**Direct-drive servo motor for machine axes**

**Who and why**
- Plants that run packaging and machining lines and repair them themselves. They need a brushless AC servo motor that drives an axis without gearing and works with their present drives, cables and couplings.

**Performance**
- 13 N m continuous, 36 N m peak, 1500 rpm, 2 kW; no holding brake.
- Rated on a black 305 mm square aluminium plate in still air at 40 °C.
- Cogging below 0.15 N m, for slow feeds.
- Shaft load: 700 N radial at mid-length, with 270 N pushing toward the motor.
- Bearings last 20,000 h at that load and full speed.

**Must fit**
- IEC FF130 face: 110 H7 machine bore, pilot 3.5 mm high, four M8 screws on a 130 mm circle, put in from the motor side.
- Shaft end 24 k6 × 50 mm, key 8 × 7 × 40, M8 centre thread. The hub seats on a shoulder level with the mounting face.
- Drive: 230 V, 320 V bus, 10 A continuous and 20 A peak (rms). It reads a two-pole resolver (7 V, 10 kHz) and a normally closed over-temperature contact.
- Cable connectors: VG 95234 18-10 (power and earth) and MIL-DTL-26482 14-19 (signals), both facing the shaft end.

**Limits**
- 350 mm behind the mounting face; 130 mm wide; 65 mm below and 115 mm above the shaft axis.
- 14 kg, so that one fitter can lift it.
- IP65 against dust and hosing. Frame and covers earthed through the power connector.

**Upkeep**
- Shaft seal, bearings, resolver and connectors can be changed in the plant's workshop, with no soldering on the motor.

**Business**
- 3,000 a year.
- Works cost no more than €450.

# The design

**What the duty asks**

13 N m at 1500 rpm (157 rad/s) is 2.04 kW. The 320 V bus gives at most 320/√2 = 226 V rms between lines, and 20 A must make 36 N m, or 1.8 N m per ampere. The radial load sits 43.5 mm ahead of the front bearing's middle, and the bearings stand 239.5 mm apart. The front one therefore carries 700 × 283/239.5 = 827 N and the rear one 127 N.

**How much iron and copper**

The screw circle and the 130 mm width suggest a frame about 115 mm square. That leaves room for a 104 mm stator. With a 51.5 mm rotor and a 128 mm stack, 13 N m needs a pull of 13/(2π × 0.02575² × 0.128) = 24 kPa on the rotor's surface, which is moderate for a motor without a fan.

A 100 mm stack would be cheaper, but it needs 28% more current. Copper loss would rise about 40%, and a winding I expect at 130 °C at stall would pass 165 °C. The length limit allows the longer stack.

Each phase has four coils of 38 turns, two 0.8 mm wires in hand. I estimate 118 V per 1000 rpm, so 177 V at full speed, which leaves 49 V for resistance and inductance. At 7 A the loss is 3 × 7² × 1.2 Ω = 176 W cold and about 250 W warm.

**Getting the heat out**

Smooth sides of 0.13 m², at 12 W/m²K and 70 K over the air, shed about 110 W. The rest must go through the flange, so stator, housing and flange need tight metal contact. Grooves add 48 mm of surface to each 114 mm face.

An iron frame would add over 4 kg and break the mass limit, so the frame is aluminium. A die-cast housing 216 mm long with 1° of draft would taper 3.8 mm a side, all to be bored away. An extrusion has no draft, and its die gives grooves, corner channels and a rough bore at once. It is sawn and bored.

The stack is shrunk in 0.22 mm tight. At 100 K the aluminium outgrows the steel by 11×10⁻⁶ × 104 × 100 = 0.11 mm, and the loosest pair still starts with 0.15 mm. An even wall sees 0.22/104 × 70 GPa = 148 MPa, and the thin wall beside each tie bolt sees more, so the alloy is 6061-T6.

**A square frame with open corners**

The mounting screws lie at the corners, in channels that pass a 13 mm M8 head with about 0.7 mm to spare. Four M5 tie bolts run beside the channels and clamp flange, housing and rear housing together. At 3 N m each pulls about 3 kN. Heat adds up to 3.6 kN, because the aluminium grows 0.24 mm more than the bolt. The thread then sees about 465 MPa, against 640 for class 8.8. Tightening to 6 N m would take it past yield.

Flange, rear housing, junction box and lid are A380 die castings. Milling them from plate needs no dies, but it costs machine time on every motor, and the cost aim rules it out at 3,000 a year. The castings have draft and even walls, and only seats, joints and holes are machined.

**Smooth torque from plain magnets**

Surface magnets need ground arcs and a retaining band. Buried magnets can be plain blocks, which suits the cost aim. Sixteen blocks of 28 × 5 × 31.8 mm sit in closed pockets. At 1500 rpm each pulls outward with only 15 N, so iron bridges of about 0.9 mm hold them.

To cut cogging the rotor is skewed through one 15° slot pitch, in four packs stepped by 3.75°. Every sheet has four keyways, and each pack goes on by the next one. One stamping die and one straight key serve all four packs.

**Bearings that stay put when hot**

A bearing seat cut in aluminium grows 0.06 mm more than a 55 mm ring at 100 K, and the ring would creep. Both bearings sit in steel sleeves, pressed in and then bored to size.

The front bearing is a 6006, fixed both ways. Its equivalent load is 0.56 × 827 + 1.9 × 270 = 976 N. With a rating of about 13 kN that gives some 26,000 h. A thin 30 × 47 × 9 bearing of about 7 kN would last only 4,100 h.

The rear 6204 slides against a 120 N wave spring, which takes up the difference in growth. At 47 mm outside it passes the 52.5 mm stator bore, so the rotor comes out forward with its rear bearing on.

**The shaft and its keys**

The shaft is 42CrMo4, with a hardened land for the seal. At the 24 mm shoulder, bending is 14 MPa and peak torsion 14 MPa, so the coupling and bearings set its sizes. Peak torque puts 36/0.012 = 3,000 N on the output key, about 31 MPa on its exposed side. The rotor key sees 11 MPa.

**Wiring that unplugs**

Soldering the leads straight to the receptacles would save three plugs, but then every connector repair means soldering on the motor. Instead the leads of stator, thermostat and resolver end in keyed plugs, which pass grommeted holes into the junction box. Each receptacle is wired to its socket on the bench, and the socket goes in through the receptacle's hole. Phase leads are 1.5 mm², and the power contacts carry 22 A.

The resolver turns in its recess for zeroing and is held by three clamps.

**Keeping water out and earth connected**

O-rings seal both frame joints, a lip seal the shaft, and bonded washers the tie bolts. Lid and cover have soft 2 mm gaskets, and steel spacers at the screws stop the squeeze at 1.6 mm. Spacers and screws also carry the earth across the gaskets, so the cover is masked round its screw holes, inside and out, when it is anodised.

**Building and opening it**

The wound, varnished stator drops into the hot housing from the rear. The rotor, already in the front flange, is guided in from the front. The rear housing follows, then tie bolts, resolver, box, plugs, lid and cover. The shaft seal goes in after them from the front, so it can be changed with the motor closed.

For a bearing change, lid, cover, resolver, plugs and tie bolts come off, the rear housing draws back and the rotor goes forward. The magnets pull hard across a 0.5 mm gap, so this needs a guide. Flange and housing can snap together on a fitter's fingers, so before release we must have a guide that controls the movement, and supply it to each plant. Still to be worked out are the magnets' pull, along the shaft and sideways, and a slide stiff enough to hold the rotor off the stator until it has left the 128 mm stack.

**Check against the brief**

- 13 N m, 1500 rpm, 2 kW: to be tested. I expect about 150 °C in the winding at 2 kW and 155 °C at a full 13 N m and 1500 rpm. The thermostat opens at 165 ± 5 °C, so the margin is thin. If the test runs hotter, the stack must be lengthened, for which 36 mm of length are free, though the mass limit allows little more than 20 mm. On a mount that takes no heat it would open at about 11 N m.
- 36 N m peak: missed at 1500 rpm. At 20 A I expect it only up to about 1300 rpm, which is to be tested. Fewer turns would reach it at 1500 rpm, but need more than the drive's 20 A. Before release the buyer must accept either the peak up to 1300 rpm, or a larger drive in place of the present one, with a winding to suit.
- Drive current: 7 A continuous expected, to be tested with the torque.
- Cogging: to be tested; about 0.04 N m expected.
- Shaft loads: met. Bending and torsion combine to 28 MPa, or 84 when trebled for the relief groove, against about 300 in fatigue. At 100 K the loosest front sleeve keeps 0.03 mm of its press, which holds over 1 kN against the 270 N.
- Bearing life: fatigue life met at about 26,000 h; grease life in the hot flange to be tested.
- Machine face: fits the 110 H7 bore and the M8 screws. The pilot's lower limit is −0.010 mm, 0.001 outside j6, so either it is drawn at −0.009 mm or the buyer must agree to the difference.
- Shaft end and connectors: met, with 24 k6 × 50 mm, a shoulder level with the face, an 8 × 7 × 40 key, an M8 thread, and both named connectors facing the shaft end.
- Resolver and over-temperature contact: met by a two-pole 7 V, 10 kHz resolver and a normally closed thermostat. No brake is fitted.
- Size: met. 314 mm of 350 behind the face, 115.4 of 130 wide over the rating plate, 57.5 of 65 below and 103 of 115 above the axis.
- Mass: met, 12.5 kg of 14.
- IP65 and earthing: to be tested.
- Upkeep: met for seal, resolver and connectors. Missed for the bearings until the guide is designed and a change with it has been tried. A burnt winding means a new housing with its stator, the price of the shrink fit.
- 3,000 a year: the dies and the extrusion suit it.
- €450: not costed; quotes for the parts and the assembly time must be summed before release. Castings, extrusion, block magnets and the single rotor sheet serve it.

The shrink fit has two more weak spots. At the loosest fit, a frame 130 K warmer than at assembly, as on a mount that takes no heat, uses up almost all of the 0.15 mm, and the stack's locating pin must then keep it from turning. At the tightest fit the wall beside a tie bolt may reach about 260 MPa and yield slightly. The stack's outside must therefore be held to ±0.02 mm instead of ±0.05, which brings that wall to about 233 MPa, under the alloy's 240, and leaves the loosest pair 0.18 mm. Both estimates need a trial fit at their limit, and the loosest must also hold 36 N m at that heat. The model does not yet include the guide for bearing changes, and it still has the winding for the present drive and the untried shrink fit.

design.py (build123d, millimetres) builds the pieces and their assembly, and ends with product, the parts list, where each made piece names the folder of its shop programs. Its other words: bodies: what moves as one, the first standing still; joins: how the copies of a body hold; joints: a tree, each at 0 in the pose drawn; flexible: thin and springy; cables: drawn only; order: each copy with the way it comes from, and how far; show: about six seconds of the product at work; stands: false if it is held, hung or bolted down; mounted: what a wall, door or bench holds; in_place: wound, tied or threaded where it sits; yearly: how many are made in a year; spec: the ratings, loads, sizes and flows of such a product; drives: what moves each axis; tools: tool points with their payload; tolerances: datums, sizes and fits that matter, by piece. Part 1 of 3:

FILE: design.py
"""Brushless AC servo motor: 115 mm frame, four poles, resolver, 13 N m at 1500 rpm on a 230 V drive.

Pieces on the motor's axis are built along z, with z toward the shaft end and y up.
A station (*_AT) is a distance along the axis from the mounting face.
"""

from functools import cache
from math import cos, hypot, pi, radians, sin, tan

from build123d import *


# ---- Frame
SQUARE, CORNER_R = 115, 10
HALF = SQUARE / 2
FLANGE_T, HOUSING_L, REAR_L = 12, 216, 62
HOUSING_AT = -FLANGE_T
REAR_AT = HOUSING_AT - HOUSING_L
BACK_AT = REAR_AT - REAR_L
LEAD_IN = 0.5
GASKET_T, GASKET_GAP = 1.5, 1.2  # under the box: sheet, and as squeezed
SOFT_GASKET_T, SOFT_GASKET_GAP = 2, 1.6  # 30 Shore A, so that lid and cover stay flat between their screws
GASKET_SPACER = (3.2, 4.5, SOFT_GASKET_GAP)  # sits in the gasket at each screw of lid and cover, takes its load and carries the earth
CLEARANCE = {3: 3.4, 4: 4.5, 5: 5.5}
PITCH = {3: 0.5, 4: 0.7, 5: 0.8, 8: 1.25}
POINT_ANGLE = 140  # carbide drills

# ---- Die castings
STOCK = 0.6
DRAFT_OUT, DRAFT_IN = 1.5, 3
DEEP_DRAFT_OUT, DEEP_DRAFT_IN = 0.7, 1.1
CAST_R = 1

# ---- Mounting face: IEC 60072 flange FF130, pilot 110 j6
PILOT_D, PILOT_H = 110, 3.5
PILOT_BAND = [-0.01, 0.013]  # j6, with its lower limit opened by 0.001 for the lathe
MOUNT_PCD, MOUNT_HOLE_D = 130, 9
RECESS_D, RECESS_DEPTH, SEAL_BOSS_D = 103, 8, 56
SEAL_AT = -2  # seal and boss stand back from the shaft's shoulder, so that a hub runs clear of them
FACE_POCKET, FACE_POCKET_DEPTH = [(52.2, 22.5, 1.2), (54.8, 22.5, 1.2), (54.8, 39, 1.5)], 7.5  # two at each corner keep the walls even
POCKET_TIP, TIE_POCKET_TIP, TIE_CORE_D, TIE_CORE_L = (47.3, 39, 1.5), (49.3, 39, 1.5), 3.7, 9  # a pocket keeps clear of the tie bolt's cored hole
BACK_POCKET_R, BACK_POCKET_L, BACK_POCKET_W, BACK_POCKET_DEPTH = 54.3, 9, 4.5, 5
FRONT_HUB_D, FLANGE_RIBS, FLANGE_RIB_H, RIB_T = 72, 6, 5, 3

# ---- Ribbed housing
RIB_HALF = 57
GROOVES = [(7.5, 13.5, 1.5), (17, 20.5, 4), (26, 32.5, 6.5)]  # from, to, depth
CENTRE_LINE_W, CENTRE_LINE_DEPTH = 1.2, 0.5
CHANNEL_FROM, CHANNEL_R, RIB_R = 38.5, 8, 0.6
EXTRUDED_BORE, FRONT_BORE, STATOR_D = 97, 98, 104
HEAD_BORE, HEAD_BORE_L, SHOULDER_CHAMFER = 102, 30, 0.4  # room for the front end turns, beyond the stator's shoulder
TIE_XY, TIE_D, TIE_L, TIE_THREAD = (33.5, 46), 5, 228.5, 8.4
TIE_HEAD_D, TIE_SHANK_D, TIE_ROLLED, TIE_KEY, TIE_SOCKET = 8.5, 4.5, 14, 4, 2.7
TIE_SEAL = (5.7, 9, 1)  # the bolts run outside the O-rings, so each head has a bonded seal
TIE_SEAT_D, TIE_SEAT_DEPTH = 9.2, 0.5  # a counterbore seats and centres each seal, which stands proud of it
DOWEL_XY, DOWEL_D, DOWEL_L, DOWEL_IN, DOWEL_PLAY = (-TIE_XY[0], TIE_XY[1]), 3, 8, 4, 0.3
STATOR_PIN_L, STATOR_PIN_IN, STATOR_PIN_FROM_END = 6, 1.2, 6  # a pin through the underside runs in a notch of the stack and clocks it
SPIGOT_L, SPIGOT_WALL, SPIGOT_PLAY = 8, 4.5, 0.03
O_CORD, O_GROOVE_W, O_GROOVE_DEPTH, O_GROOVE_FROM = 2, 2.7, 1.6, 2.5

# ---- Stator: 24 slots
SHEET_T, SHEETS = 0.5, 256
STACK_L = SHEET_T * SHEETS
STACK_AT = -65
STACK_END_AT = STACK_AT - STACK_L
STATOR_BORE, SHRINK_FIT, PUNCH_BAND = 52.5, 0.22, 0.1  # the iron stays tight in the hot housing until the thermostat opens
SLOTS, POLES = 24, 4
SLOT_PITCH = 360 / SLOTS
STATOR_ANGLE = SLOT_PITCH / 2  # a tooth, with a notch behind it, points straight down
TOOTH_W, SLOT_MOUTH_W, TIP_X, SHOULDER_X, SLOT_END_X = 3.3, 2, 27.3, 28, 44.2
NOTCH_W, NOTCH_DEPTH, NOTCHES, PUNCH_R = 3.2, 1.5, 4, 0.3  # notches clock the sheets on the stacking mandrel, and the stack in the housing
LINER_T, LINER_OUT = 0.25, 2.5
WEDGE_X, WEDGE_END_X = 28.9, 31.5  # the wedge is a U of paper: middle of its bend, and end of its legs, which lap 3.5 inside the liner's

# ---- Winding: star, four coils a phase, each 38 turns of two 0.8 mm wires; 118 V per 1000 rpm, 1.2 ohm a phase
# Over their enamel the wires take 47 mm2: 59% of a lined slot and 66% of an end turn.
COIL_SPAN = 5 * SLOT_PITCH
OUTER_BAND, INNER_BAND = (39.2, 48.3), (28.3, 39.5)
TIERS = {"U": (7, 15, OUTER_BAND), "V": (15.5, 23.5, OUTER_BAND), "W": (24, 30.5, INNER_BAND)}  # end turns: from, to, radii
PHASE_ANGLE = {"U": 0, "V": 60, "W": 30}  # W is wound the other way round
FLARE_H, FLARE_OUT_X, FLARE_GAP = 6.5, 38.5, 1.6  # past the liner a coil side spreads over the teeth, and so passes inside the outer tiers
COIL_EDGE_R, LINK_D = 1.5, 1.6
LACE_D, LACES, TAPE_T, TAPE_FROM = 0.8, 12, 0.25, 1
THERMOSTAT_SIZE, THERMOSTAT_ANGLE = (5, 16, 4), 172.5  # between two lacings
SPLICE_D, SPLICE_L, SPLICE_ANGLE = 6, 14, 290

# ---- Rotor: buried magnets in four packs, stepped through one slot pitch against cogging
ROTOR_D, ROTOR_SEAT_D, BOND_GAP = 51.5, 28, 0.04
PACKS = 4
PACK_SHEETS, PACK_L, SKEW_STEP = SHEETS // PACKS, STACK_L / PACKS, SLOT_PITCH / PACKS
KEYWAY_ANGLES = [k * 360 / POLES + (k - (PACKS - 1) / 2) * SKEW_STEP for k in range(PACKS)]
MAGNET_W, MAGNET_T, MAGNET_X = 28, 5, 15.4
POCKET_PLAY_W, POCKET_PLAY_T, MAGNET_GAP = 0.3, 0.2, 0.2  # room for epoxy; no magnet stands proud of a short pack
MAGNET_L = PACK_L - MAGNET_GAP
BARRIER = [(19.3, 15.7), (17.9, 17.1), (16.1, 15.3)]  # flux barrier at a magnet's end, under a thin bridge
END_RING_D, END_RING_T, RING_FIT = 45, 6, 0.08
ROTOR_ANGLE = -30

# ---- Bearings: bore, outside, width, inner ring's outside, ball
FRONT_BEARING, REAR_BEARING = (30, 55, 13, 38.2, 7.1), (20, 47, 14, 28.6, 7.9)
FRONT_BEARING_AT, REAR_BEARING_AT = -12, -251
JOURNAL_FIT, FIXED_PLAY, SLIDING_PLAY = 0.01, 0.015, 0.02  # seats 55 H7 and 47 G7: the sleeves' bores are sized last, after pressing
JOURNAL_K6 = [round(limit - JOURNAL_FIT, 3) for limit in (0.002, 0.015)]  # both journals and the shaft end, about their sizes as drawn
FRONT_SLEEVE_D, FRONT_SLEEVE_L, REAR_SLEEVE_D, REAR_SLEEVE_L = 63, 19, 54, 20
FRONT_SLEEVE_FIT, REAR_SLEEVE_FIT = 0.13, 0.1  # the front sleeve also holds the shaft against a push, in the hot flange
BORE_RING_T, BORE_GROOVE_D, BORE_GROOVE_W = 2, 58, 2.15  # DIN 472, 55 x 2
SHAFT_RING_T, SHAFT_GROOVE_D, SHAFT_GROOVE_W = 1.5, 28.6, 1.6  # DIN 471, 30 x 1.5
BORE_RING = dict(bore=50.2, d=BORE_GROOVE_D, shift=1, thickness=BORE_RING_T, lug_r=25, lug_d=6)
SHAFT_RING = dict(bore=SHAFT_GROOVE_D, d=34.2, shift=0.7, thickness=SHAFT_RING_T, lug_r=16.9, lug_d=4.8)
SEAL_D, SEAL_W, SEAL_LIP = 47, 7, 0.3  # DIN 3760 AS, 30 x 47 x 7
FRONT_THROAT_D, FRONT_RELIEF_D, FRONT_RELIEF_DEPTH = 43, 50, 1
SPRING_D, SPRING_BORE, SPRING_T, SPRING_WAVES, SPRING_ROOM, SPRING_PRESS = 46, 39, 0.6, 3, 3, 0.3

# ---- Resolver: size 21, frameless
RESOLVER_AT, RESOLVER_L = -272, 26
RESOLVER_RIM_D, RESOLVER_RIM_T, RESOLVER_D, RESOLVER_GAP_D, RESOLVER_ROTOR_D, RESOLVER_BORE = 53, 3, 50, 34, 33, 17
RESOLVER_PLAY = 0.03
CLAMP_PCD, CLAMP_W, CLAMP_T, CLAMP_TAIL, CLAMP_ANGLES = 64, 10, 2.5, 8.5, (90, 210, 330)
HEEL_X, HEEL_D, HEEL_H = 5, 2.5, 0.5  # a clamp rocks on its heel, so its nose always reaches the rim
NUT_D, NUT_PITCH, NUT_OUTSIDE, NUT_H, NUT_SLOT, WASHER = 12, 1, 21, 7.6, 3, (13, 24, 2.5)

# ---- Shaft: end 24 k6 x 50 to IEC 60072, from a square shoulder level with the mounting face; keys to DIN 6885
SHAFT_D, SHAFT_L, SHAFT_CHAMFER = 24, 50, 1
COLLAR_D, NECK_D, SPACER_D, LAND_D, SHAFT_END_AT = 35, 25, 19.6, 29.96, -309.5
RELIEF_W, RELIEF_DEPTH, THREAD_RELIEF_D = 2, 0.3, 10.4
LARGE_KEY, SMALL_KEY = dict(w=8, h=7, in_shaft=4, in_hub=3.3), dict(w=5, h=5, in_shaft=3, in_hub=2.3)
OUTPUT_KEY_L, ROTOR_KEY_L, RESOLVER_KEY_L, KEY_FIT, KEY_PLAY = 40, 125, 16, 0.02, 0.06
END_THREAD_D, END_THREAD_L, END_SINK_D, CENTRE_D = 8, 19, 11, 4  # DIN 332 centre holes

# ---- Rear housing
PAD_W, PAD_L = 88, 60
REAR_WALL, BULKHEAD_T, REAR_HUB_D, REAR_MOUTH_D, REAR_THROAT_D, REAR_RIB_H = 3.5, 5, 64, 59, 38, 18
DOWEL_BOSS_D, DOWEL_BOSS_H, LUG_D = 11, 2, 7.5
COVER_SCREW_XY, COVER_BOSS_R = 51, 3.9
WAY_R, WAY_D, POWER_WAY_L, POWER_WAY_ANGLE, THERMOSTAT_WAY_ANGLE = 40.5, 9, 19, 63, 150  # holes in the bulkhead that pass the stator's two plugs
WAY_GROMMET, GROMMET_LIP = dict(bore=7, hole=WAY_D, d=11, wall=BULKHEAD_T + STOCK), 1
COVER_THREAD, CLAMP_THREAD, PAD_HOLE_DEPTH = 7.5, 7.5, 11

# ---- Rear cover
COVER_T, DOME_D, DOME_H, DOME_R, DOME_ROOT_R, DOME_DRAFT = 2.5, 80, 20, 9, 6, 6
COUNTERSINK_D = 6.72  # ISO 10642 M3: the heads lie flush
COVER_AT = BACK_AT - SOFT_GASKET_GAP

# ---- Junction box: built upright about the middle of its floor
BOX_AT, BOX_Z = -265.5, 118
BOX_L, BOX_W, BOX_H, BOX_R, BOX_DRAFT = 64, 99, 35, 5, 1
NOSE_X, NOSE_W = REAR_AT - BOX_AT, 86
PAD_TOP = BOX_Z - GASKET_GAP - HALF
BOX_WALL, BOX_FLOOR, NOSE_WALL, BOX_INNER_DRAFT, LID_BOSS_R = 3, 2.5, 5, 1.7, 4.2
NOSE_ROOM_W, NOSE_ROOM_R = 79, 5  # leaves the lid gasket 3 mm of rim where the nose begins
BOSS_CORE_Y, BOSS_CORE_D, BOSS_CORE_L = 45, 4, 12  # the corner bosses are cored from beneath
BOX_SCREW_X, BOX_SCREW_Y = (-15, 13), 36
BOX_SPACER, GASKET_BAND, GASKET_EAR = (4.3, 8, GASKET_GAP), 4.5, 6.5  # steel spacers limit the squeeze and bond the frame to the earthed box
RISER_X, POWER_RISER_Y, SIGNAL_RISER_Y, RISER_D = -1, 7.5, -14.5, 18  # holes in the floor that pass the plugs
RISER_GROMMET = dict(bore=15, hole=RISER_D, d=21, wall=BOX_FLOOR)
EARTH_XY, EARTH_BOSS_D, BOSS_H, LUG_T, LUG_L = (15, -5), 8.5, 10, 0.8, 14
FOOT_BOSS_D, PEG_BOSS_D, FOOT_THREAD = 7, 5.5, 6.3  # under the plugs' sockets
LID_THREAD, EARTH_THREAD, TOOTHED_WASHER = 6.5, 6.3, (4.3, 8, 0.5)
LID_SCREW_X, LID_SCREW_Y = 27, 44.5
LID_L, LID_W, LID_T, LID_NOSE_X, LID_NOSE_W, LID_EDGE_R = 63, 98, 3.3, 36.5, 82, 1.2
LID_PEG_X, LID_PEG_D, LID_PEG_L = 30, 3.5, 7  # stands on the rim if the lid is turned round
PANEL_L, PANEL_W, PANEL_CUT, PANEL_H, PANEL_X = 50, 84, (8.5, 11.5), 1, -1
LID_Z = BOX_Z + BOX_H + SOFT_GASKET_GAP
PLATE_SIZE = (40, 60, 0.5)  # rating plate

# ---- Receptacles
SOCKET_Z, SOCKET_GASKET_T, SOCKET_GASKET_GAP, SOCKET_HOLE_D = 18, 0.8, 0.65, 3.2
# VG 95234 shell 18, four contacts of size 12; the barrel stands 19 off the flange
POWER = dict(y=20.5, flange=35, holes=27, t=4, d=30.8, front=23, mouth=26.4, tail_d=25.4, tail=8, insert=22, face=7.5, pin=2.4, cup=3.6, panel=26)
BAYONET_TRACK = [(-15, -3), (0, -0.4), (30, 4.4), (57, 7.7), (87, 10.3), (120, 12.1), (160, 12.8)]  # degrees round, mm behind the mouth
BAYONET_W, BAYONET_DEPTH, BAYONET_START = 4.2, 1.5, 242
POWER_PINS = [(0, 5), (5, 0), (-5, 0), (0, -5)]
# MIL-DTL-26482 shell 14, nineteen contacts of size 20; the barrel stands 11 off the flange
SIGNAL = dict(y=-23, flange=28.6, holes=23, t=1.6, d=22.2, front=12.6, mouth=19.6, tail_d=20.6, tail=8, insert=18, face=3.6, pin=1, cup=1.8, panel=21)
STUD_D, STUD_H, STUD_BACK, SIGNAL_PITCH = 2, 1.1, 3, 3.3
SIGNAL_PINS = [(SIGNAL_PITCH * (i + j / 2), SIGNAL_PITCH * j * sin(pi / 3)) for j in range(-2, 3) for i in range(-2, 3) if abs(i + j) <= 2]
CUP_L, BEAD_H, BEAD_L = 6, 0.4, 1.5  # beads hold the contacts in the insert, and the insert in the shell

# ---- Plugs on the leads of stator and resolver, and their sockets in the box
STATOR_PLUG = dict(poles=3, pitch=4.2, w=13.2, h=5.4, length=18, engaged=11)
RESOLVER_PLUG = dict(poles=6, pitch=2, w=12.6, h=3.4, length=14, engaged=8)
THERMOSTAT_PLUG = dict(RESOLVER_PLUG, poles=2, w=4.6)
STATOR_SOCKET = dict(plugs=[STATOR_PLUG], length=15, mouth_y=18, way=1)
SENSOR_SOCKET = dict(plugs=[RESOLVER_PLUG, THERMOSTAT_PLUG], length=12, mouth_y=-20, way=-1)
BAY_WALL, BAY_PLAY, PLUG_EDGE_R, PLUG_KEY = 1.2, 0.15, 0.8, 1.2
BARB_L, BARB_W, BARB_H, LATCH_W, LATCH_OUT, LATCH_SLIT = 2, 2, 0.4, 4, 4, 0.4
FOOT_W, FOOT_T, PEG_D, PEG_L = 8, 2.5, 2.4, 2.5

# ---- Worked out from the above
TIE_PLACES = [(TIE_XY[0], TIE_XY[1]), (-TIE_XY[1], TIE_XY[0]), (-TIE_XY[0], -TIE_XY[1]), (TIE_XY[1], -TIE_XY[0])]
BOX_SCREW_PLACES = [(x, y) for x in BOX_SCREW_X for y in (-BOX_SCREW_Y, BOX_SCREW_Y)]
RISER_PLACES = [(RISER_X, SIGNAL_RISER_Y), (RISER_X, POWER_RISER_Y)]
STATOR_PIN_AT = STACK_END_AT + STATOR_PIN_FROM_END
FRONT_HUB_END = FRONT_BEARING_AT - FRONT_SLEEVE_L
REAR_SEAT_FLOOR = REAR_BEARING_AT - REAR_BEARING[2] - SPRING_ROOM - REAR_AT
RESOLVER_FLOOR = RESOLVER_AT - REAR_AT
REAR_HUB_END = RESOLVER_FLOOR - RESOLVER_RIM_T + HEEL_H
BACK_HALF = HALF - REAR_L * tan(radians(DEEP_DRAFT_OUT))
STACK_MIDDLE = STACK_AT - STACK_L / 2
KEYS = {"output": dict(LARGE_KEY, length=OUTPUT_KEY_L, middle=SHAFT_L / 2, seat=SHAFT_D),
        "rotor": dict(SMALL_KEY, length=ROTOR_KEY_L, middle=STACK_MIDDLE, seat=ROTOR_SEAT_D),  # small, to clear the magnets: 11 MPa at peak torque
        "resolver": dict(SMALL_KEY, length=RESOLVER_KEY_L, middle=RESOLVER_AT - RESOLVER_L / 2, seat=RESOLVER_BORE)}
ON_FLOOR = (Align.CENTER, Align.CENTER, Align.MIN)
HANGING = (Align.CENTER, Align.CENTER, Align.MAX)


# ---- Sketch helpers

def slope(length, degrees):
    return length * tan(radians(degrees))


def polar(r, degrees):
    return r * cos(radians(degrees)), r * sin(radians(degrees))


def turned(corners, degrees):
    c, s = polar(1, degrees)
    return [(x * c - y * s, x * s + y * c, *rest) for x, y, *rest in corners]


def mirrored(half):
    """A closed outline from its half on the +y side."""
    return half + [(x, -y, *rest) for x, y, *rest in reversed(half)]


def fourfold(quarter):
    return [corner for k in range(4) for corner in turned(quarter, 90 * k)]


def four_corners(x, y):
    return [(x, y), (-x, y), (-x, -y), (x, -y)]


def anticlockwise(corners):
    return corners if sum(a[0] * b[1] - b[0] * a[1] for a, b in zip(corners, corners[1:] + corners[:1])) > 0 else corners[::-1]


def outline(corners, plane=Plane.XY):
    """A sketch through corners (u, v) or (u, v, radius), facing along the plane's normal."""
    corners = anticlockwise(corners)
    with BuildSketch(plane) as sketch:
        Polygon(*[c[:2] for c in corners], align=None)
        for radius in sorted({c[2] for c in corners if len(c) > 2}):
            spots = [c for c in corners if c[2:] == (radius,)]
            fillet([v for v in sketch.vertices() if any(hypot(v.X - c[0], v.Y - c[1]) < 1e-6 for c in spots)], radius)
    return sketch.sketch


def drafted(corners, plane, height, angle):
    """The two sketches of a wall with draft: a square-cornered outline with radii, and the same drawn in at its height."""
    corners, inset, top = anticlockwise(corners), slope(height, angle), []
    for before, (x, y, r), after in zip(corners[-1:] + corners, corners, corners[1:] + corners[:1]):
        u, v = Vector(x - before[0], y - before[1]).normalized(), Vector(after[0] - x, after[1] - y).normalized()
        top.append((x - inset * (u.Y + v.Y), y + inset * (u.X + v.X), r - inset * round(u.cross(v).Z)))
    return [outline(corners, plane), outline(top, plane.offset(height))]


def lathe_section(corners):
    """Half the section of a round piece: corners (radius, z)."""
    return outline(corners, Plane.XZ)


def ring_section(bore, d, z0, z1, edge=LEAD_IN):
    a, b = bore / 2, d / 2
    return lathe_section([(a + edge, z0), (b - edge, z0), (b, z0 + edge), (b, z1 - edge), (b - edge, z1), (a + edge, z1), (a, z1 - edge), (a, z0 + edge)])


def downward(z):
    return Plane((0, 0, z), x_dir=(1, 0, 0), z_dir=(0, 0, -1))


def drilled_depth(d, thread):
    """Depth of the full diameter under a blind thread."""
    return thread + 2 * PITCH[d]


@cache
def blind_hole(d, depth, thread_d=0, thread=0):
    """A drilled hole with its point, from z = 0 downward, and its thread at the major diameter."""
    mouth = [(thread_d / 2, 0), (thread_d / 2, -thread), (d / 2, -thread)] if thread else [(d / 2, 0)]
    with BuildPart() as hole:
        revolve(lathe_section([(0, 0), *mouth, (d / 2, -depth), (0, -depth - slope(d / 2, 90 - POINT_ANGLE / 2))]), Axis.Z)
    return hole.part


def tapped_hole(d, thread):
    return blind_hole(d - PITCH[d], drilled_depth(d, thread), d, thread)


def spigot_corners(bore, face, way):
    """A spigot with its O-ring groove and lead-in, from the joint face outward."""
    r, groove = (bore - SPIGOT_PLAY) / 2, bore / 2 - O_GROOVE_DEPTH
    steps = [(r, 0), (r, O_GROOVE_FROM), (groove, O_GROOVE_FROM), (groove, O_GROOVE_FROM + O_GROOVE_W), (r, O_GROOVE_FROM + O_GROOVE_W), (r, SPIGOT_L - LEAD_IN), (r - LEAD_IN, SPIGOT_L)]
    return [(x, face + way * z) for x, z in steps]


# ---- Front flange: origin on the mounting face

def rib_section(height, angle, x, z):
    """A rib that hangs under z and runs outward from x, with a fillet at each foot."""
    plane = Plane((x, 0, z), x_dir=(0, -1, 0), z_dir=(1, 0, 0))
    half = [(RIB_T + 2, -1), (RIB_T + 2, 0), (RIB_T / 2 + slope(height, angle), 0, CAST_R), (RIB_T / 2, height, CAST_R)]
    return outline(half + [(-u, v, *r) for u, v, *r in reversed(half)], plane)


def face_pocket(tip):
    with BuildPart() as pocket:
        extrude(outline([*FACE_POCKET, tip], downward(STOCK)), amount=FACE_POCKET_DEPTH, taper=DRAFT_IN + 0.5)
        fillet(pocket.edges().group_by(Axis.Z)[0], 0.6)
    return pocket.part


@cache
def flange_casting():
    front, back, top, web = STOCK, -FLANGE_T - STOCK, PILOT_H + STOCK, -RECESS_DEPTH
    spigot_end, hub_end = -FLANGE_T - SPIGOT_L - STOCK, FRONT_HUB_END - STOCK
    pilot, spigot, inside = PILOT_D / 2 + STOCK, FRONT_BORE / 2 + STOCK, FRONT_BORE / 2 - SPIGOT_WALL
    hub, seat, seal, throat = FRONT_HUB_D / 2, FRONT_SLEEVE_D / 2 - STOCK / 2, SEAL_D / 2 - STOCK / 2, FRONT_THROAT_D / 2 - STOCK
    boss, seal_floor, seat_floor = SEAL_AT + STOCK, SEAL_AT + STOCK - SEAL_W, FRONT_BEARING_AT - STOCK
    section = [
        (throat, seal_floor), (seal - slope(SEAL_W, DRAFT_IN), seal_floor, CAST_R), (seal, boss),  # seal bore
        (SEAL_BOSS_D / 2, boss), (SEAL_BOSS_D / 2 + slope(boss - web, 5), web, 2 * CAST_R),  # face recess
        (RECESS_D / 2 - slope(top - web, DRAFT_IN), web, 1.5 * CAST_R), (RECESS_D / 2, top),
        (pilot - slope(PILOT_H, DRAFT_IN), top), (pilot, front, CAST_R), (HALF - 0.5, front),  # pilot
        (HALF - 0.5, back), (spigot + slope(SPIGOT_L, 2), back, CAST_R), (spigot, spigot_end),  # spigot
        (inside + slope(SPIGOT_L, DRAFT_IN + 0.5), spigot_end), (inside, back, CAST_R),
        (hub + slope(back - hub_end, 2), back, 2 * CAST_R), (hub, hub_end),  # hub
        (seat, hub_end), (seat - slope(FRONT_SLEEVE_L, 2.2), seat_floor, CAST_R),  # sleeve seat
        (throat + slope(seal_floor - seat_floor, DRAFT_IN + 1), seat_floor)]
    pockets = [face_pocket(TIE_POCKET_TIP), face_pocket(POCKET_TIP).mirror(Plane.XZ)]
    with BuildPart() as rib:
        extrude(rib_section(FLANGE_RIB_H, DRAFT_IN, hub - 1, back), amount=inside - hub + 2.5)
    with BuildPart() as casting:
        with BuildSketch(Plane.XY.offset(back)):
            RectangleRounded(SQUARE, SQUARE, CORNER_R)
        extrude(amount=front - back, taper=DRAFT_OUT)
        Cylinder(HALF - 0.7, 4 * FLANGE_T, mode=Mode.SUBTRACT)
        revolve(lathe_section(section), Axis.Z)
        # ribs between hub and spigot, pockets, and the cored holes
        with PolarLocations(0, FLANGE_RIBS):
            add(rib.part)
        with PolarLocations(0, 4):
            add(pockets, mode=Mode.SUBTRACT)
        with BuildSketch(Plane.XY.offset(back)):
            with PolarLocations(BACK_POCKET_R, 4, 45):
                RectangleRounded(BACK_POCKET_W, BACK_POCKET_L, 2)
        extrude(amount=BACK_POCKET_DEPTH, taper=5, mode=Mode.SUBTRACT)
        fillet(casting.edges(Select.LAST).group_by(Axis.Z)[-1], 0.6)
        with Locations(*[(*polar(MOUNT_PCD / 2, a), back) for a in range(45, 360, 90)]):
            mouth = (MOUNT_HOLE_D - STOCK) / 2
            Cone(mouth - slope(front - back, 2.7), mouth, front - back, align=ON_FLOOR, mode=Mode.SUBTRACT)
        with Locations(*[(x, y, back) for x, y in TIE_PLACES]):
            Cone(TIE_CORE_D / 2, TIE_CORE_D / 2 - slope(TIE_CORE_L, DRAFT_IN + 0.5), TIE_CORE_L, align=ON_FLOOR, mode=Mode.SUBTRACT)
    return casting.part


def flange_front_cuts():
    """What the lathe leaves on the front: mounting face and pilot; seal bore."""
    pilot, seal = PILOT_D / 2, SEAL_D / 2
    outside = [(pilot - LEAD_IN, PILOT_H), (pilot, PILOT_H - LEAD_IN), (pilot, 0)]
    inside = [(seal + LEAD_IN, SEAL_AT), (seal, SEAL_AT - LEAD_IN), (seal, SEAL_AT - SEAL_W)]
    return outside, inside


def flange_bore_cut():
    seat = FRONT_SLEEVE_D / 2
    relief = FRONT_BEARING_AT + FRONT_RELIEF_DEPTH
    return [(seat + LEAD_IN, FRONT_HUB_END), (seat, FRONT_HUB_END + LEAD_IN), (seat, FRONT_BEARING_AT), (FRONT_RELIEF_D / 2, FRONT_BEARING_AT),
            (FRONT_RELIEF_D / 2, relief), (FRONT_THROAT_D / 2, relief), (FRONT_THROAT_D / 2, SEAL_AT - SEAL_W + 1)]


def make_front_flange():
    outside, inside = flange_front_cuts()
    recess, pocket = (RECESS_D + SEAL_BOSS_D) / 4, (FRONT_HUB_D + FRONT_BORE) / 4
    spigot_end, above, below = -FLANGE_T - SPIGOT_L, 2 * PILOT_H, FRONT_HUB_END - 2
    with BuildPart() as flange:
        add(flange_casting())
        # pilot, mounting face and seal bore
        revolve(lathe_section([(recess, above), (recess, PILOT_H), *outside, (SQUARE, 0), (SQUARE, above)]), Axis.Z, mode=Mode.SUBTRACT)
        revolve(lathe_section([(0, above), (recess, above), (recess, SEAL_AT), *inside, (0, SEAL_AT - SEAL_W)]), Axis.Z, mode=Mode.SUBTRACT)
        # joint face, spigot and sleeve seat
        revolve(lathe_section([(SQUARE, -FLANGE_T), *spigot_corners(FRONT_BORE, -FLANGE_T, -1), (pocket, spigot_end), (pocket, below), (SQUARE, below)]), Axis.Z, mode=Mode.SUBTRACT)
        revolve(lathe_section([(0, below), (pocket, below), (pocket, FRONT_HUB_END), *flange_bore_cut(), (0, SEAL_AT - SEAL_W + 1)]), Axis.Z, mode=Mode.SUBTRACT)
        with PolarLocations(MOUNT_PCD / 2, 4, 45):
            Hole(MOUNT_HOLE_D / 2)
        with Locations(*[Pos(x, y, -FLANGE_T) * Rot(180, 0, 0) for x, y in TIE_PLACES]):
            add(tapped_hole(TIE_D, TIE_THREAD), mode=Mode.SUBTRACT)
        with Locations(Pos(*DOWEL_XY, -FLANGE_T) * Rot(180, 0, 0)):
            add(blind_hole(DOWEL_D, DOWEL_IN + 1), mode=Mode.SUBTRACT)
    return flange.part


# ---- Ribbed housing: origin on its front end

def housing_corners():
    """The extruded section: on each face a centre line and six grooves, at each corner a channel for the mounting bolt."""
    half = [(RIB_HALF, CENTRE_LINE_W / 2)]
    for start, end, depth in GROOVES:
        floor = RIB_HALF - depth
        half += [(RIB_HALF, start, RIB_R), (floor, start, RIB_R), (floor, end, RIB_R), (RIB_HALF, end, RIB_R)]
    half.append((RIB_HALF, CHANNEL_FROM, RIB_R))
    other = [(x, -y, *rest) for x, y, *rest in reversed(half)]
    return fourfold([*other, (RIB_HALF - CENTRE_LINE_DEPTH, 0), *half, (CHANNEL_FROM, CHANNEL_FROM, CHANNEL_R)])


def housing_bore():
    """From the rear end forward: register and stator's seat, its shoulder, the room for the end turns, and the front register."""
    rear, head, front, shoulder, mouth = STATOR_D / 2, HEAD_BORE / 2, FRONT_BORE / 2, STACK_AT - HOUSING_AT, slope(1.5, 20)
    return [(rear + mouth, -HOUSING_L), (rear, 1.5 - HOUSING_L), (rear, shoulder), (head + SHOULDER_CHAMFER, shoulder), (head, shoulder + SHOULDER_CHAMFER),
            (head, shoulder + HEAD_BORE_L), (front, shoulder + HEAD_BORE_L + head - front), (front, -1.5), (front + mouth, 0)]


def make_ribbed_housing():
    with BuildPart() as housing:
        extrude(outline(housing_corners()), amount=-HOUSING_L)
        revolve(lathe_section([(0, -HOUSING_L), *housing_bore(), (0, 0)]), Axis.Z, mode=Mode.SUBTRACT)
        with Locations(*TIE_PLACES):
            Hole(CLEARANCE[TIE_D] / 2)
        with Locations(Pos(*DOWEL_XY, 0), Pos(*DOWEL_XY, -HOUSING_L) * Rot(180, 0, 0)):
            add(blind_hole(DOWEL_D + DOWEL_PLAY, DOWEL_L - DOWEL_IN + 1), mode=Mode.SUBTRACT)
        with Locations(Pos(0, -RIB_HALF, STATOR_PIN_AT - HOUSING_AT) * Rot(90, 0, 0)):
            Cylinder(DOWEL_D / 2, STATOR_PIN_L, align=HANGING, mode=Mode.SUBTRACT)
    return housing.part


# ---- Rear housing: origin on its joint face

def rear_room_corners(blend=2.2):
    """The opening at the back, round the four bosses of the cover screws."""
    wall, notch = BACK_HALF - REAR_WALL, COVER_SCREW_XY - COVER_BOSS_R
    return fourfold([(wall, notch, blend), (notch, notch, COVER_BOSS_R), (notch, wall, blend)])


@cache
def rear_casting():
    front, back, hub_end = STOCK, -REAR_L - STOCK, REAR_HUB_END - STOCK
    spigot, inside, spigot_end = STATOR_D / 2 + STOCK, STATOR_D / 2 - SPIGOT_WALL, SPIGOT_L + STOCK
    hub_l = -BULKHEAD_T - hub_end
    hub, hub_root = REAR_HUB_D / 2, REAR_HUB_D / 2 + slope(hub_l, 1.6)
    mouth, seat, throat, rim = REAR_MOUTH_D / 2, REAR_SLEEVE_D / 2 - STOCK / 2, REAR_THROAT_D / 2, RESOLVER_RIM_D / 2 - STOCK
    seat_from, seat_floor, rim_floor = REAR_SEAT_FLOOR + REAR_SLEEVE_L + STOCK, REAR_SEAT_FLOOR + STOCK, RESOLVER_FLOOR - STOCK
    pad_top = PAD_TOP + STOCK + slope(PAD_L, DEEP_DRAFT_OUT)
    with BuildPart() as rib:
        extrude(rib_section(REAR_RIB_H, 2.1, hub - 1, -BULKHEAD_T), amount=BACK_HALF - hub - 1)
    with BuildPart() as room:
        loft(drafted(rear_room_corners(), Plane.XY.offset(back), -BULKHEAD_T - back, DEEP_DRAFT_IN), ruled=True)
        fillet(room.edges().group_by(Axis.Z)[-1], CAST_R)
    with BuildPart() as casting:
        with BuildSketch(downward(front)):
            RectangleRounded(SQUARE, SQUARE, CORNER_R)
        extrude(amount=front - back, taper=DEEP_DRAFT_OUT)
        # pad under the junction box
        with BuildSketch(downward(front)):
            with Locations((0, 3 - pad_top)):
                RectangleRounded(PAD_W + 1, 6, 1.5)
        extrude(amount=front + PAD_L, taper=DEEP_DRAFT_OUT)
        add(room.part, mode=Mode.SUBTRACT)
        # spigot, hub, clamp lugs with a rest for each heel, ribs, and the dowel's boss
        revolve(lathe_section([(inside - 2, 0), (inside - 2, front), (inside, front, CAST_R), (inside + slope(SPIGOT_L, DRAFT_IN + 0.5), spigot_end), (spigot, spigot_end),
                               (spigot + slope(SPIGOT_L, DRAFT_OUT + 0.5), front, CAST_R), (spigot + 2, front), (spigot + 2, 0)]), Axis.Z)
        revolve(lathe_section([(0, 0), (hub_root + 3, 0), (hub_root + 3, -BULKHEAD_T), (hub_root, -BULKHEAD_T, 1.5 * CAST_R), (hub, hub_end), (0, hub_end)]), Axis.Z)
        with Locations(*[(*polar(CLAMP_PCD / 2, a), -BULKHEAD_T) for a in CLAMP_ANGLES]):
            Cone(LUG_D / 2, LUG_D / 2 + slope(hub_l, 1.6), hub_l, align=HANGING)
        with Locations(*[(*polar(CLAMP_PCD / 2 + HEEL_X, a), -BULKHEAD_T) for a in CLAMP_ANGLES]):
            Cone(RIB_T / 2 + 0.2, RIB_T / 2 + 0.2 + slope(hub_l, 1.6), hub_l, align=HANGING)
        with PolarLocations(0, 3, 180, 270):
            add(rib.part)
        with Locations((*DOWEL_XY, -BULKHEAD_T)):
            Cone(DOWEL_BOSS_D / 2 - 1, DOWEL_BOSS_D / 2 - 0.5, DOWEL_BOSS_H, align=HANGING)
        # cored bearing seat and resolver recess
        revolve(lathe_section([(0, front), (mouth, front), (mouth - slope(front - seat_from, DRAFT_IN), seat_from, CAST_R), (seat, seat_from),
                               (seat - slope(REAR_SLEEVE_L, 2.2), seat_floor, CAST_R), (throat + slope(seat_floor - rim_floor, DRAFT_IN + 1), seat_floor), (throat, rim_floor),
                               (rim - 0.3, rim_floor, CAST_R), (rim, hub_end), (0, hub_end)]), Axis.Z, mode=Mode.SUBTRACT)
    return casting.part


def rear_seat_cut():
    seat, start = REAR_SLEEVE_D / 2, REAR_SEAT_FLOOR + REAR_SLEEVE_L + STOCK
    return [(seat + LEAD_IN, start), (seat, start - LEAD_IN), (seat, REAR_SEAT_FLOOR)]


def resolver_recess_cut():
    rim = RESOLVER_RIM_D / 2
    return [(rim + 0.3, REAR_HUB_END), (rim, REAR_HUB_END + 0.3), (rim, RESOLVER_FLOOR)]


def on_pad(x, y):
    """A place on the box's floor, in the rear housing's own axes."""
    return y, PAD_TOP, BOX_AT + x - REAR_AT


def make_rear_housing():
    inside, above = STATOR_D / 2 - SPIGOT_WALL - 1, SPIGOT_L + 2
    with BuildPart() as housing:
        add(rear_casting())
        # joint face, spigot and sleeve seat
        revolve(lathe_section([(SQUARE, 0), *spigot_corners(STATOR_D, 0, 1), (inside, SPIGOT_L), (inside, above), (SQUARE, above)]), Axis.Z, mode=Mode.SUBTRACT)
        revolve(lathe_section([(0, rear_seat_cut()[0][1]), *rear_seat_cut(), (0, REAR_SEAT_FLOOR)]), Axis.Z, mode=Mode.SUBTRACT)
        # back face, hub end and resolver recess
        with Locations((0, 0, -REAR_L)):
            Cylinder(SQUARE, 2, align=HANGING, mode=Mode.SUBTRACT)
        revolve(lathe_section([(0, -REAR_L), (WAY_R, -REAR_L), (WAY_R, REAR_HUB_END), *resolver_recess_cut(), (0, RESOLVER_FLOOR)]), Axis.Z, mode=Mode.SUBTRACT)
        # the pad, milled level
        with Locations((0, PAD_TOP + 2, -REAR_L / 2)):
            Box(SQUARE, 4, 2 * REAR_L, mode=Mode.SUBTRACT)
        with Locations(*[Pos(on_pad(x, y)) * Rot(-90, 0, 0) for x, y in BOX_SCREW_PLACES]):
            Cylinder(2, PAD_HOLE_DEPTH, align=HANGING, mode=Mode.SUBTRACT)
        with Locations(*[Pos(on_pad(x, y)) * Rot(-90, 0, 0) for x, y in RISER_PLACES]):
            Cylinder(RISER_D / 2, PAD_HOLE_DEPTH, align=HANGING, mode=Mode.SUBTRACT)
        with Locations(*TIE_PLACES):
            Hole(CLEARANCE[TIE_D] / 2)
        with Locations(*[(x, y, TIE_SEAT_DEPTH - BULKHEAD_T) for x, y in TIE_PLACES]):
            Cylinder(TIE_SEAT_D / 2, 2 * TIE_SEAT_DEPTH, align=HANGING, mode=Mode.SUBTRACT)
        with BuildSketch(Plane.XY.offset(STOCK)):
            with PolarLocations(WAY_R, 1, POWER_WAY_ANGLE):
                SlotOverall(POWER_WAY_L, WAY_D, rotation=90)
            with Locations(polar(WAY_R, THERMOSTAT_WAY_ANGLE)):
                Circle(WAY_D / 2)
        extrude(amount=-BULKHEAD_T - 2, mode=Mode.SUBTRACT)
        with Locations(DOWEL_XY):
            add(blind_hole(DOWEL_D, DOWEL_IN + 1), mode=Mode.SUBTRACT)
        with Locations(*[Pos(x, y, -REAR_L) * Rot(180, 0, 0) for x, y in four_corners(COVER_SCREW_XY, COVER_SCREW_XY)]):
            add(tapped_hole(3, COVER_THREAD), mode=Mode.SUBTRACT)
        with Locations(*[Pos(*polar(CLAMP_PCD / 2, a), REAR_HUB_END) * Rot(180, 0, 0) for a in CLAMP_ANGLES]):
            add(tapped_hole(3, CLAMP_THREAD), mode=Mode.SUBTRACT)
    return housing.part


# ---- Rear cover: origin on its sealing face, the dome toward +z

def dome_corners(skin, reach):
    """The cover's section, skin from its inner face, from the axis out to reach."""
    wall = DOME_D / 2 - COVER_T + skin / cos(radians(DOME_DRAFT))
    return [(0, DOME_H + skin), (wall - slope(DOME_H + skin, DOME_DRAFT), DOME_H + skin, DOME_R - COVER_T + skin),
            (wall - slope(skin, DOME_DRAFT), skin, DOME_ROOT_R + COVER_T - skin), (reach, skin)]


def back_corners():
    return fourfold([(BACK_HALF, BACK_HALF, CORNER_R - HALF + BACK_HALF)])


def make_rear_cover():
    with BuildPart() as cover:
        revolve(lathe_section(dome_corners(0, SQUARE) + dome_corners(COVER_T, SQUARE)[::-1]), Axis.Z)
        extrude(outline(back_corners()), amount=2 * DOME_H, mode=Mode.INTERSECT)
        with Locations(*[(x, y, COVER_T) for x, y in four_corners(COVER_SCREW_XY, COVER_SCREW_XY)]):
            CounterSinkHole(CLEARANCE[3] / 2, COUNTERSINK_D / 2, counter_sink_angle=90)
    return cover.part


# ---- Junction box and lid

def box_corners(length, width, nose_x, nose_w, r):
    return mirrored([(nose_x, nose_w / 2, 2), (length / 2, nose_w / 2, 1), (length / 2, width / 2, r), (-length / 2, width / 2, r)])


def box_room_corners():
    """The opening at the top, round the four bosses of the lid screws."""
    lean = slope(BOX_H, BOX_DRAFT) + BOX_WALL
    back, side, front = lean - BOX_L / 2, BOX_W / 2 - lean, NOSE_X - NOSE_WALL
    x, y = LID_SCREW_X - LID_BOSS_R, LID_SCREW_Y - LID_BOSS_R
    return mirrored([(front, NOSE_ROOM_W / 2, NOSE_ROOM_R), (x, NOSE_ROOM_W / 2, 4), (x, side, 2.2), (-x, side, 2.2), (-x, y, 3.3), (back, y, 2.2)])


def socket_screws(socket):
    """Across and up from the box's floor."""
    return [(socket["y"] + u, SOCKET_Z + v) for u, v in four_corners(socket["holes"] / 2, socket["holes"] / 2)]


def socket_width(socket):
    return BAY_WALL + sum(plug["w"] + 2 * BAY_PLAY + BAY_WALL for plug in socket["plugs"])


def socket_fixings(socket):
    """Its screw and its peg, in the socket's own axes."""
    return (FOOT_W / 2, socket["way"] * (socket_width(socket) + FOOT_W) / 2), (socket["length"] - PEG_D, 0)


def fixing_places(k):
    """Where both sockets' screws (0) or pegs (1) lie in the box."""
    return [(RISER_X - s["way"] * socket_fixings(s)[k][1], s["mouth_y"] + s["way"] * socket_fixings(s)[k][0]) for s in (STATOR_SOCKET, SENSOR_SOCKET)]


FOOT_PLACES, PEG_PLACES = fixing_places(0), fixing_places(1)
BOX_BOSSES = [(EARTH_XY, EARTH_BOSS_D), *((p, FOOT_BOSS_D) for p in FOOT_PLACES), *((p, PEG_BOSS_D) for p in PEG_PLACES)]


@cache
def box_casting():
    top = BOX_H + STOCK
    with BuildPart() as room:
        loft(drafted(box_room_corners(), downward(top), top - BOX_FLOOR, BOX_INNER_DRAFT), ruled=True)
        fillet(room.edges().group_by(Axis.Z)[0], CAST_R)
    with BuildPart() as casting:
        base = box_corners(BOX_L, BOX_W, NOSE_X + STOCK + slope(BOX_H, BOX_DRAFT), NOSE_W, BOX_R)
        loft(drafted(base, Plane.XY.offset(-STOCK), top + STOCK, BOX_DRAFT), ruled=True)
        add(room.part, mode=Mode.SUBTRACT)
        with Locations(*[(x, y, -STOCK) for x, y in four_corners(LID_SCREW_X, BOSS_CORE_Y)]):
            Cone(BOSS_CORE_D / 2, BOSS_CORE_D / 2 - slope(BOSS_CORE_L, DRAFT_IN), BOSS_CORE_L, align=ON_FLOOR, mode=Mode.SUBTRACT)
        # bosses for the earth lug and the sockets
        for place, d in BOX_BOSSES:
            with Locations((*place, BOX_FLOOR)):
                Cone(d / 2 + slope(BOSS_H, DRAFT_IN), d / 2, BOSS_H + STOCK - BOX_FLOOR, align=ON_FLOOR)
            fillet([e for e in casting.edges(Select.LAST).filter_by(GeomType.CIRCLE) if abs(e.arc_center.Z - BOX_FLOOR) < 0.01], CAST_R)
    return casting.part


def make_junction_box():
    with BuildPart() as box:
        add(box_casting())
        with Locations((NOSE_X - BOX_L, 0, 0)):
            Box(2 * BOX_L, 2 * BOX_W, BOX_H, align=ON_FLOOR, mode=Mode.INTERSECT)
        with Locations(*[(*place, BOSS_H) for place, _ in BOX_BOSSES]):
            Cylinder(EARTH_BOSS_D / 2 + 1, 2, align=ON_FLOOR, mode=Mode.SUBTRACT)
        with Locations((*EARTH_XY, BOSS_H)):
            add(tapped_hole(4, EARTH_THREAD), mode=Mode.SUBTRACT)
        with Locations(*[(x, y, BOSS_H) for x, y in FOOT_PLACES]):
            add(tapped_hole(3, FOOT_THREAD), mode=Mode.SUBTRACT)
        with Locations(*[(x, y, BOSS_H) for x, y in PEG_PLACES]):
            add(blind_hole(3 - PITCH[3], PEG_L + 1), mode=Mode.SUBTRACT)
        with Locations(*[(x, y, BOX_H) for x, y in four_corners(LID_SCREW_X, LID_SCREW_Y)]):
            add(tapped_hole(3, LID_THREAD), mode=Mode.SUBTRACT)
        with Locations(*BOX_SCREW_PLACES):
            Hole(CLEARANCE[4] / 2)
        with Locations(*RISER_PLACES):
            Hole(RISER_D / 2)
        with BuildSketch(Plane.YZ.offset(NOSE_X)):
            for socket in (POWER, SIGNAL):
                with Locations((socket["y"], SOCKET_Z)):
                    Circle(socket["panel"] / 2)
                with Locations(*socket_screws(socket)):
                    Circle(1.5)
        extrude(amount=-NOSE_WALL - 3, mode=Mode.SUBTRACT)
    return box.part


def lid_corners():
    return box_corners(LID_L, LID_W, LID_NOSE_X, LID_NOSE_W, LID_L / 2 - LID_SCREW_X)


def panel_corners(inset=0):
    x, y = PANEL_L / 2 - inset, PANEL_W / 2 - inset
    half = [(x, y - PANEL_CUT[1]), (x - PANEL_CUT[0], y), (PANEL_CUT[0] - x, y), (-x, y - PANEL_CUT[1])]
    return mirrored([(PANEL_X + u, v, 2) for u, v in half])


@cache
def make_lid():
    with BuildPart() as lid:
        loft(drafted(lid_corners(), Plane.XY, LID_T, DRAFT_IN), ruled=True)
        fillet(lid.edges().group_by(Axis.Z)[-1], LID_EDGE_R)
        extrude(outline(panel_corners(), Plane.XY.offset(LID_T)), amount=PANEL_H, taper=20)
        # the panel is hollow beneath
        extrude(outline(panel_corners(3)), amount=PANEL_H + 0.5, taper=20, mode=Mode.SUBTRACT)
        with Locations(*four_corners(LID_SCREW_X, LID_SCREW_Y)):
            Cone(CLEARANCE[3] / 2, CLEARANCE[3] / 2 + slope(LID_T, 5), LID_T, align=ON_FLOOR, mode=Mode.SUBTRACT)
        # keying peg
        with Locations((LID_PEG_X, 0, 0)):
            Cone(LID_PEG_D / 2 - slope(LID_PEG_L, DRAFT_IN), LID_PEG_D / 2, LID_PEG_L, align=HANGING)
    return lid.part


# ---- Gaskets: outside, openings, round holes (x, y, d)

def cover_gasket_cuts():
    return back_corners(), [rear_room_corners()], [(x, y, GASKET_SPACER[1]) for x, y in four_corners(COVER_SCREW_XY, COVER_SCREW_XY)]


def box_gasket_cuts():
    """A narrow frame, with an ear round each spacer."""
    outside = mirrored([(NOSE_X - 1, PAD_W / 2 - 1, 2), (NOSE_X - PAD_L, PAD_W / 2 - 1, 2)])
    front, back, side, ear = NOSE_X - 1 - GASKET_BAND, NOSE_X - PAD_L + GASKET_BAND, PAD_W / 2 - 1 - GASKET_BAND, BOX_SCREW_Y - GASKET_EAR
    near, far = BOX_SCREW_X
    opening = mirrored([(front, side, 1), (far + GASKET_EAR, side, 1), (far + GASKET_EAR, ear, 5), (far - GASKET_EAR, ear, 5), (far - GASKET_EAR, side, 1),
                        (near + GASKET_EAR, side, 1), (near + GASKET_EAR, ear, 5), (back, ear, 1)])
    return outside, [opening], [(x, y, BOX_SPACER[1] + 0.2) for x, y in BOX_SCREW_PLACES]


def lid_gasket_cuts():
    return lid_corners(), [panel_corners(-0.5)], [*((x, y, GASKET_SPACER[1]) for x, y in four_corners(LID_SCREW_X, LID_SCREW_Y)), (LID_PEG_X, 0, LID_PEG_D + 0.5)]


def flat_piece(outside, openings, holes, thickness):
    with BuildPart() as flat:
        extrude(outline(outside), amount=thickness)
        for opening in openings:
            extrude(outline(opening), amount=thickness, mode=Mode.SUBTRACT)
        for x, y, d in holes:
            with Locations((x, y)):
                Hole(d / 2)
    return flat.part


def make_cover_gasket():
    return flat_piece(*cover_gasket_cuts(), SOFT_GASKET_T)


def make_box_gasket():
    return flat_piece(*box_gasket_cuts(), GASKET_T)


def make_lid_gasket():
    return flat_piece(*lid_gasket_cuts(), SOFT_GASKET_T)

def plate_corners():
    return mirrored([(PLATE_SIZE[0] / 2, PLATE_SIZE[1] / 2, 2), (-PLATE_SIZE[0] / 2, PLATE_SIZE[1] / 2, 2)])


def make_rating_plate():
    return flat_piece(plate_corners(), [], [], PLATE_SIZE[2])


def clamp_corners():
    """About its screw; the nose, toward -x, bears on the resolver's rim."""
    nose = (RESOLVER_D - CLAMP_PCD) / 2 + 0.2
    return mirrored([(CLAMP_TAIL, CLAMP_W / 2, 3), (nose, CLAMP_W / 2, 1)])


def make_resolver_clamp():
    with BuildPart() as clamp:
        extrude(outline(clamp_corners()), amount=CLAMP_T)
        Hole(CLEARANCE[3] / 2)
        # half-sheared heel
        with Locations((HEEL_X, 0, 0)):
            Cylinder(HEEL_D / 2, HEEL_H, align=ON_FLOOR, mode=Mode.SUBTRACT)
        with Locations((HEEL_X, 0, CLAMP_T)):
            Cylinder(HEEL_D / 2, HEEL_H, align=ON_FLOOR)
    return clamp.part


# ---- Shaft: origin level with the mounting face

def shaft_steps():
    """From the shaft end to the back: (diameter, the station at which it ends)."""
    front_shoulder, seat_from = FRONT_BEARING_AT - FRONT_BEARING[2], STACK_AT + END_RING_T
    seat_end = RESOLVER_AT - RESOLVER_L + LEAD_IN
    return [(SHAFT_D + JOURNAL_FIT, 0), (LAND_D, FRONT_BEARING_AT + SHAFT_GROOVE_W), (FRONT_BEARING[0] + JOURNAL_FIT, front_shoulder), (COLLAR_D, seat_from),
            (ROTOR_SEAT_D - BOND_GAP, STACK_END_AT - END_RING_T - 2), (NECK_D, REAR_BEARING_AT), (REAR_BEARING[0] + JOURNAL_FIT, REAR_BEARING_AT - REAR_BEARING[2] - 1),
            (SPACER_D, RESOLVER_AT), (RESOLVER_BORE - RESOLVER_PLAY, seat_end), (NUT_D, SHAFT_END_AT)]


def shaft_profile(steps=None, stock=None):
    """Corners (radius, z) with a lead-in at every step, but without the grooves. stock: what each step keeps for grinding."""
    steps = steps or shaft_steps()
    stock = stock or [0] * len(steps)
    corners = [(steps[0][0] / 2 - SHAFT_CHAMFER, SHAFT_L), (steps[0][0] / 2 + stock[0], SHAFT_L - SHAFT_CHAMFER - stock[0])]
    for (d, z), (following, _), a, b in zip(steps, steps[1:], stock, stock[1:]):
        edge, step = LEAD_IN, abs(d - following) / 2
        if following > d:
            corners += [(d / 2 + a, z), (following / 2 - edge, z)] if step > edge + a else [(d / 2 + a, z - a)]
            corners += [(following / 2 + b, z - min(edge, step) - b)]
        else:
            corners += [(d / 2 + a, z + min(edge, step) + a)]
            corners += [(d / 2 - edge, z), (following / 2 + b, z)] if step > edge + b else [(following / 2 + b, z + b)]
    return [*corners, (NUT_D / 2, SHAFT_END_AT + SHAFT_CHAMFER), (NUT_D / 2 - SHAFT_CHAMFER, SHAFT_END_AT)]


def shaft_grooves():
    """(bottom diameter, lower station, width): the retaining ring's groove, and the reliefs at ground shoulders and the thread."""
    steps = shaft_steps()
    relief = lambda k: round(steps[k][0]) - 2 * RELIEF_DEPTH
    return [(SHAFT_GROOVE_D, FRONT_BEARING_AT, SHAFT_GROOVE_W), *[(relief(k), steps[k][1], RELIEF_W) for k in (0, 2)],
            *[(relief(k), steps[k - 1][1] - RELIEF_W, RELIEF_W) for k in (4, 6, 8)], (THREAD_RELIEF_D, steps[8][1] - RELIEF_W, RELIEF_W)]


def keyway_floor(key):
    return key["seat"] / 2 - key["in_shaft"]


def make_shaft():
    with BuildPart() as shaft:
        revolve(lathe_section([(0, SHAFT_L), *shaft_profile(), (0, SHAFT_END_AT)]), Axis.Z)
        for d, z, width in shaft_grooves():
            revolve(lathe_section([(d / 2, z), (COLLAR_D, z), (COLLAR_D, z + width), (d / 2, z + width)]), Axis.Z, mode=Mode.SUBTRACT)
        for key in KEYS.values():
            with BuildSketch(Plane.YZ.offset(keyway_floor(key))):
                with Locations((0, key["middle"])):
                    SlotOverall(key["length"], key["w"], rotation=90)
            extrude(amount=key["h"], mode=Mode.SUBTRACT)
        # centre holes
        with Locations((0, 0, SHAFT_L)):
            add(blind_hole(6.8, END_THREAD_L + 4, END_THREAD_D, END_THREAD_L), mode=Mode.SUBTRACT)
            Cone(0, END_SINK_D / 2, slope(END_SINK_D / 2, 60), align=HANGING, mode=Mode.SUBTRACT)
        with Locations((0, 0, SHAFT_END_AT)):
            Cone(CENTRE_D / 2, 0, slope(CENTRE_D / 2, 60), align=ON_FLOOR, mode=Mode.SUBTRACT)
    return shaft.part


END_RING_BORE = ROTOR_SEAT_D - BOND_GAP - RING_FIT


def make_end_ring():
    with BuildPart() as ring:
        revolve(ring_section(END_RING_BORE, END_RING_D, 0, END_RING_T), Axis.Z)
    return ring.part


def make_front_sleeve():
    with BuildPart() as sleeve:
        revolve(ring_section(FRONT_BEARING[1] + FIXED_PLAY, FRONT_SLEEVE_D + FRONT_SLEEVE_FIT, 0, FRONT_SLEEVE_L), Axis.Z)
        with Locations((0, 0, FRONT_SLEEVE_L - FRONT_BEARING[2])):
            Cylinder(BORE_GROOVE_D / 2, BORE_GROOVE_W, align=HANGING, mode=Mode.SUBTRACT)
    return sleeve.part


def make_rear_sleeve():
    with BuildPart() as sleeve:
        revolve(ring_section(REAR_BEARING[1] + SLIDING_PLAY, REAR_SLEEVE_D + REAR_SLEEVE_FIT, 0, REAR_SLEEVE_L), Axis.Z)
    return sleeve.part


def make_tie_bolt():
    """A socket head as ISO 4762 on a reduced shank, with a short rolled thread."""
    head, shank, thread = TIE_HEAD_D / 2, TIE_SHANK_D / 2, TIE_D / 2
    with BuildPart() as bolt:
        revolve(lathe_section([(0, TIE_D), (head - LEAD_IN, TIE_D), (head, TIE_D - LEAD_IN), (head, 0), (shank, 0), (shank, TIE_ROLLED - TIE_L), (thread, TIE_ROLLED - TIE_L), (thread, -TIE_L), (0, -TIE_L)]), Axis.Z)
        with BuildSketch(Plane.XY.offset(TIE_D)):
            RegularPolygon(TIE_KEY / 2, 6, major_radius=False)
        extrude(amount=-TIE_SOCKET, mode=Mode.SUBTRACT)
    return bolt.part


# ---- Stator: one slot lies along +x

def slot_half_width(x, inset=0):
    """The teeth are parallel, so a slot widens outward."""
    return slope(x, SLOT_PITCH / 2) - (TOOTH_W / 2 + inset) / cos(radians(SLOT_PITCH / 2))


SLOT_CENTRE_X = (SLOT_END_X + TOOTH_W / 2) / (1 + sin(radians(SLOT_PITCH / 2)))
SLOT_R = SLOT_END_X - SLOT_CENTRE_X


WEDGE_R = WEDGE_X * sin(radians(SLOT_PITCH / 2)) - TOOTH_W / 2 - LINER_T


def slot_mouth():
    return [(STATOR_BORE / 2 - 1, SLOT_MOUTH_W / 2), (TIP_X, SLOT_MOUTH_W / 2), (SHOULDER_X, slot_half_width(SHOULDER_X))]


def flank_point(centre_x, r):
    """Where a round about centre_x runs into a line along the tooth."""
    u, v = polar(r, 90 + SLOT_PITCH / 2)
    return centre_x + u, v


def round_ended(side, end_x):
    """Two flanks through the points of side, joined straight at the first and by an arc through end_x at the last."""
    with BuildSketch() as sketch:
        with BuildLine():
            Polyline(*[(x, -y) for x, y in reversed(side)], *side)
            ThreePointArc(side[-1], (end_x, 0), (side[-1][0], -side[-1][1]))
        make_face()
    return sketch.sketch


def slot_sketch(mouth, inset=0):
    """From its mouth along both teeth to the round bottom."""
    return round_ended([*mouth, flank_point(SLOT_CENTRE_X, SLOT_R - inset)], SLOT_END_X - inset)


def notch_outlines():
    notch = mirrored([(STATOR_D / 2 + 1, NOTCH_W / 2, PUNCH_R), (STATOR_D / 2 - NOTCH_DEPTH, NOTCH_W / 2, PUNCH_R)])
    return [turned(notch, k * 360 / NOTCHES - STATOR_ANGLE) for k in range(NOTCHES)]


def make_stator_lamination():
    slot = slot_sketch(slot_mouth())
    with BuildPart() as lamination:
        with BuildSketch():
            Circle((STATOR_D + SHRINK_FIT) / 2)
            Circle(STATOR_BORE / 2, mode=Mode.SUBTRACT)
            with PolarLocations(0, SLOTS):
                add(slot, mode=Mode.SUBTRACT)
            add([outline(notch) for notch in notch_outlines()], mode=Mode.SUBTRACT)
        extrude(amount=SHEET_T)
    return lamination.part


def make_slot_liner():
    outside, inside = (slot_sketch([(SHOULDER_X, slot_half_width(SHOULDER_X, inset))], inset) for inset in (0, LINER_T))
    with BuildPart() as liner:
        extrude(outside, amount=STACK_L / 2 + LINER_OUT, both=True)
        extrude(inside, amount=STACK_L, both=True, mode=Mode.SUBTRACT)
    return liner.part


def make_slot_wedge():
    """It caps the coil side and bears on the tooth tips."""
    outside, inside = (round_ended([(WEDGE_END_X, slot_half_width(WEDGE_END_X, LINER_T + inset)), flank_point(WEDGE_X, WEDGE_R - inset)], WEDGE_X - WEDGE_R + inset) for inset in (0, LINER_T))
    with BuildPart() as wedge:
        extrude(outside, amount=STACK_L / 2 + LINER_OUT, both=True)
        extrude(inside, amount=STACK_L, both=True, mode=Mode.SUBTRACT)
    return wedge.part
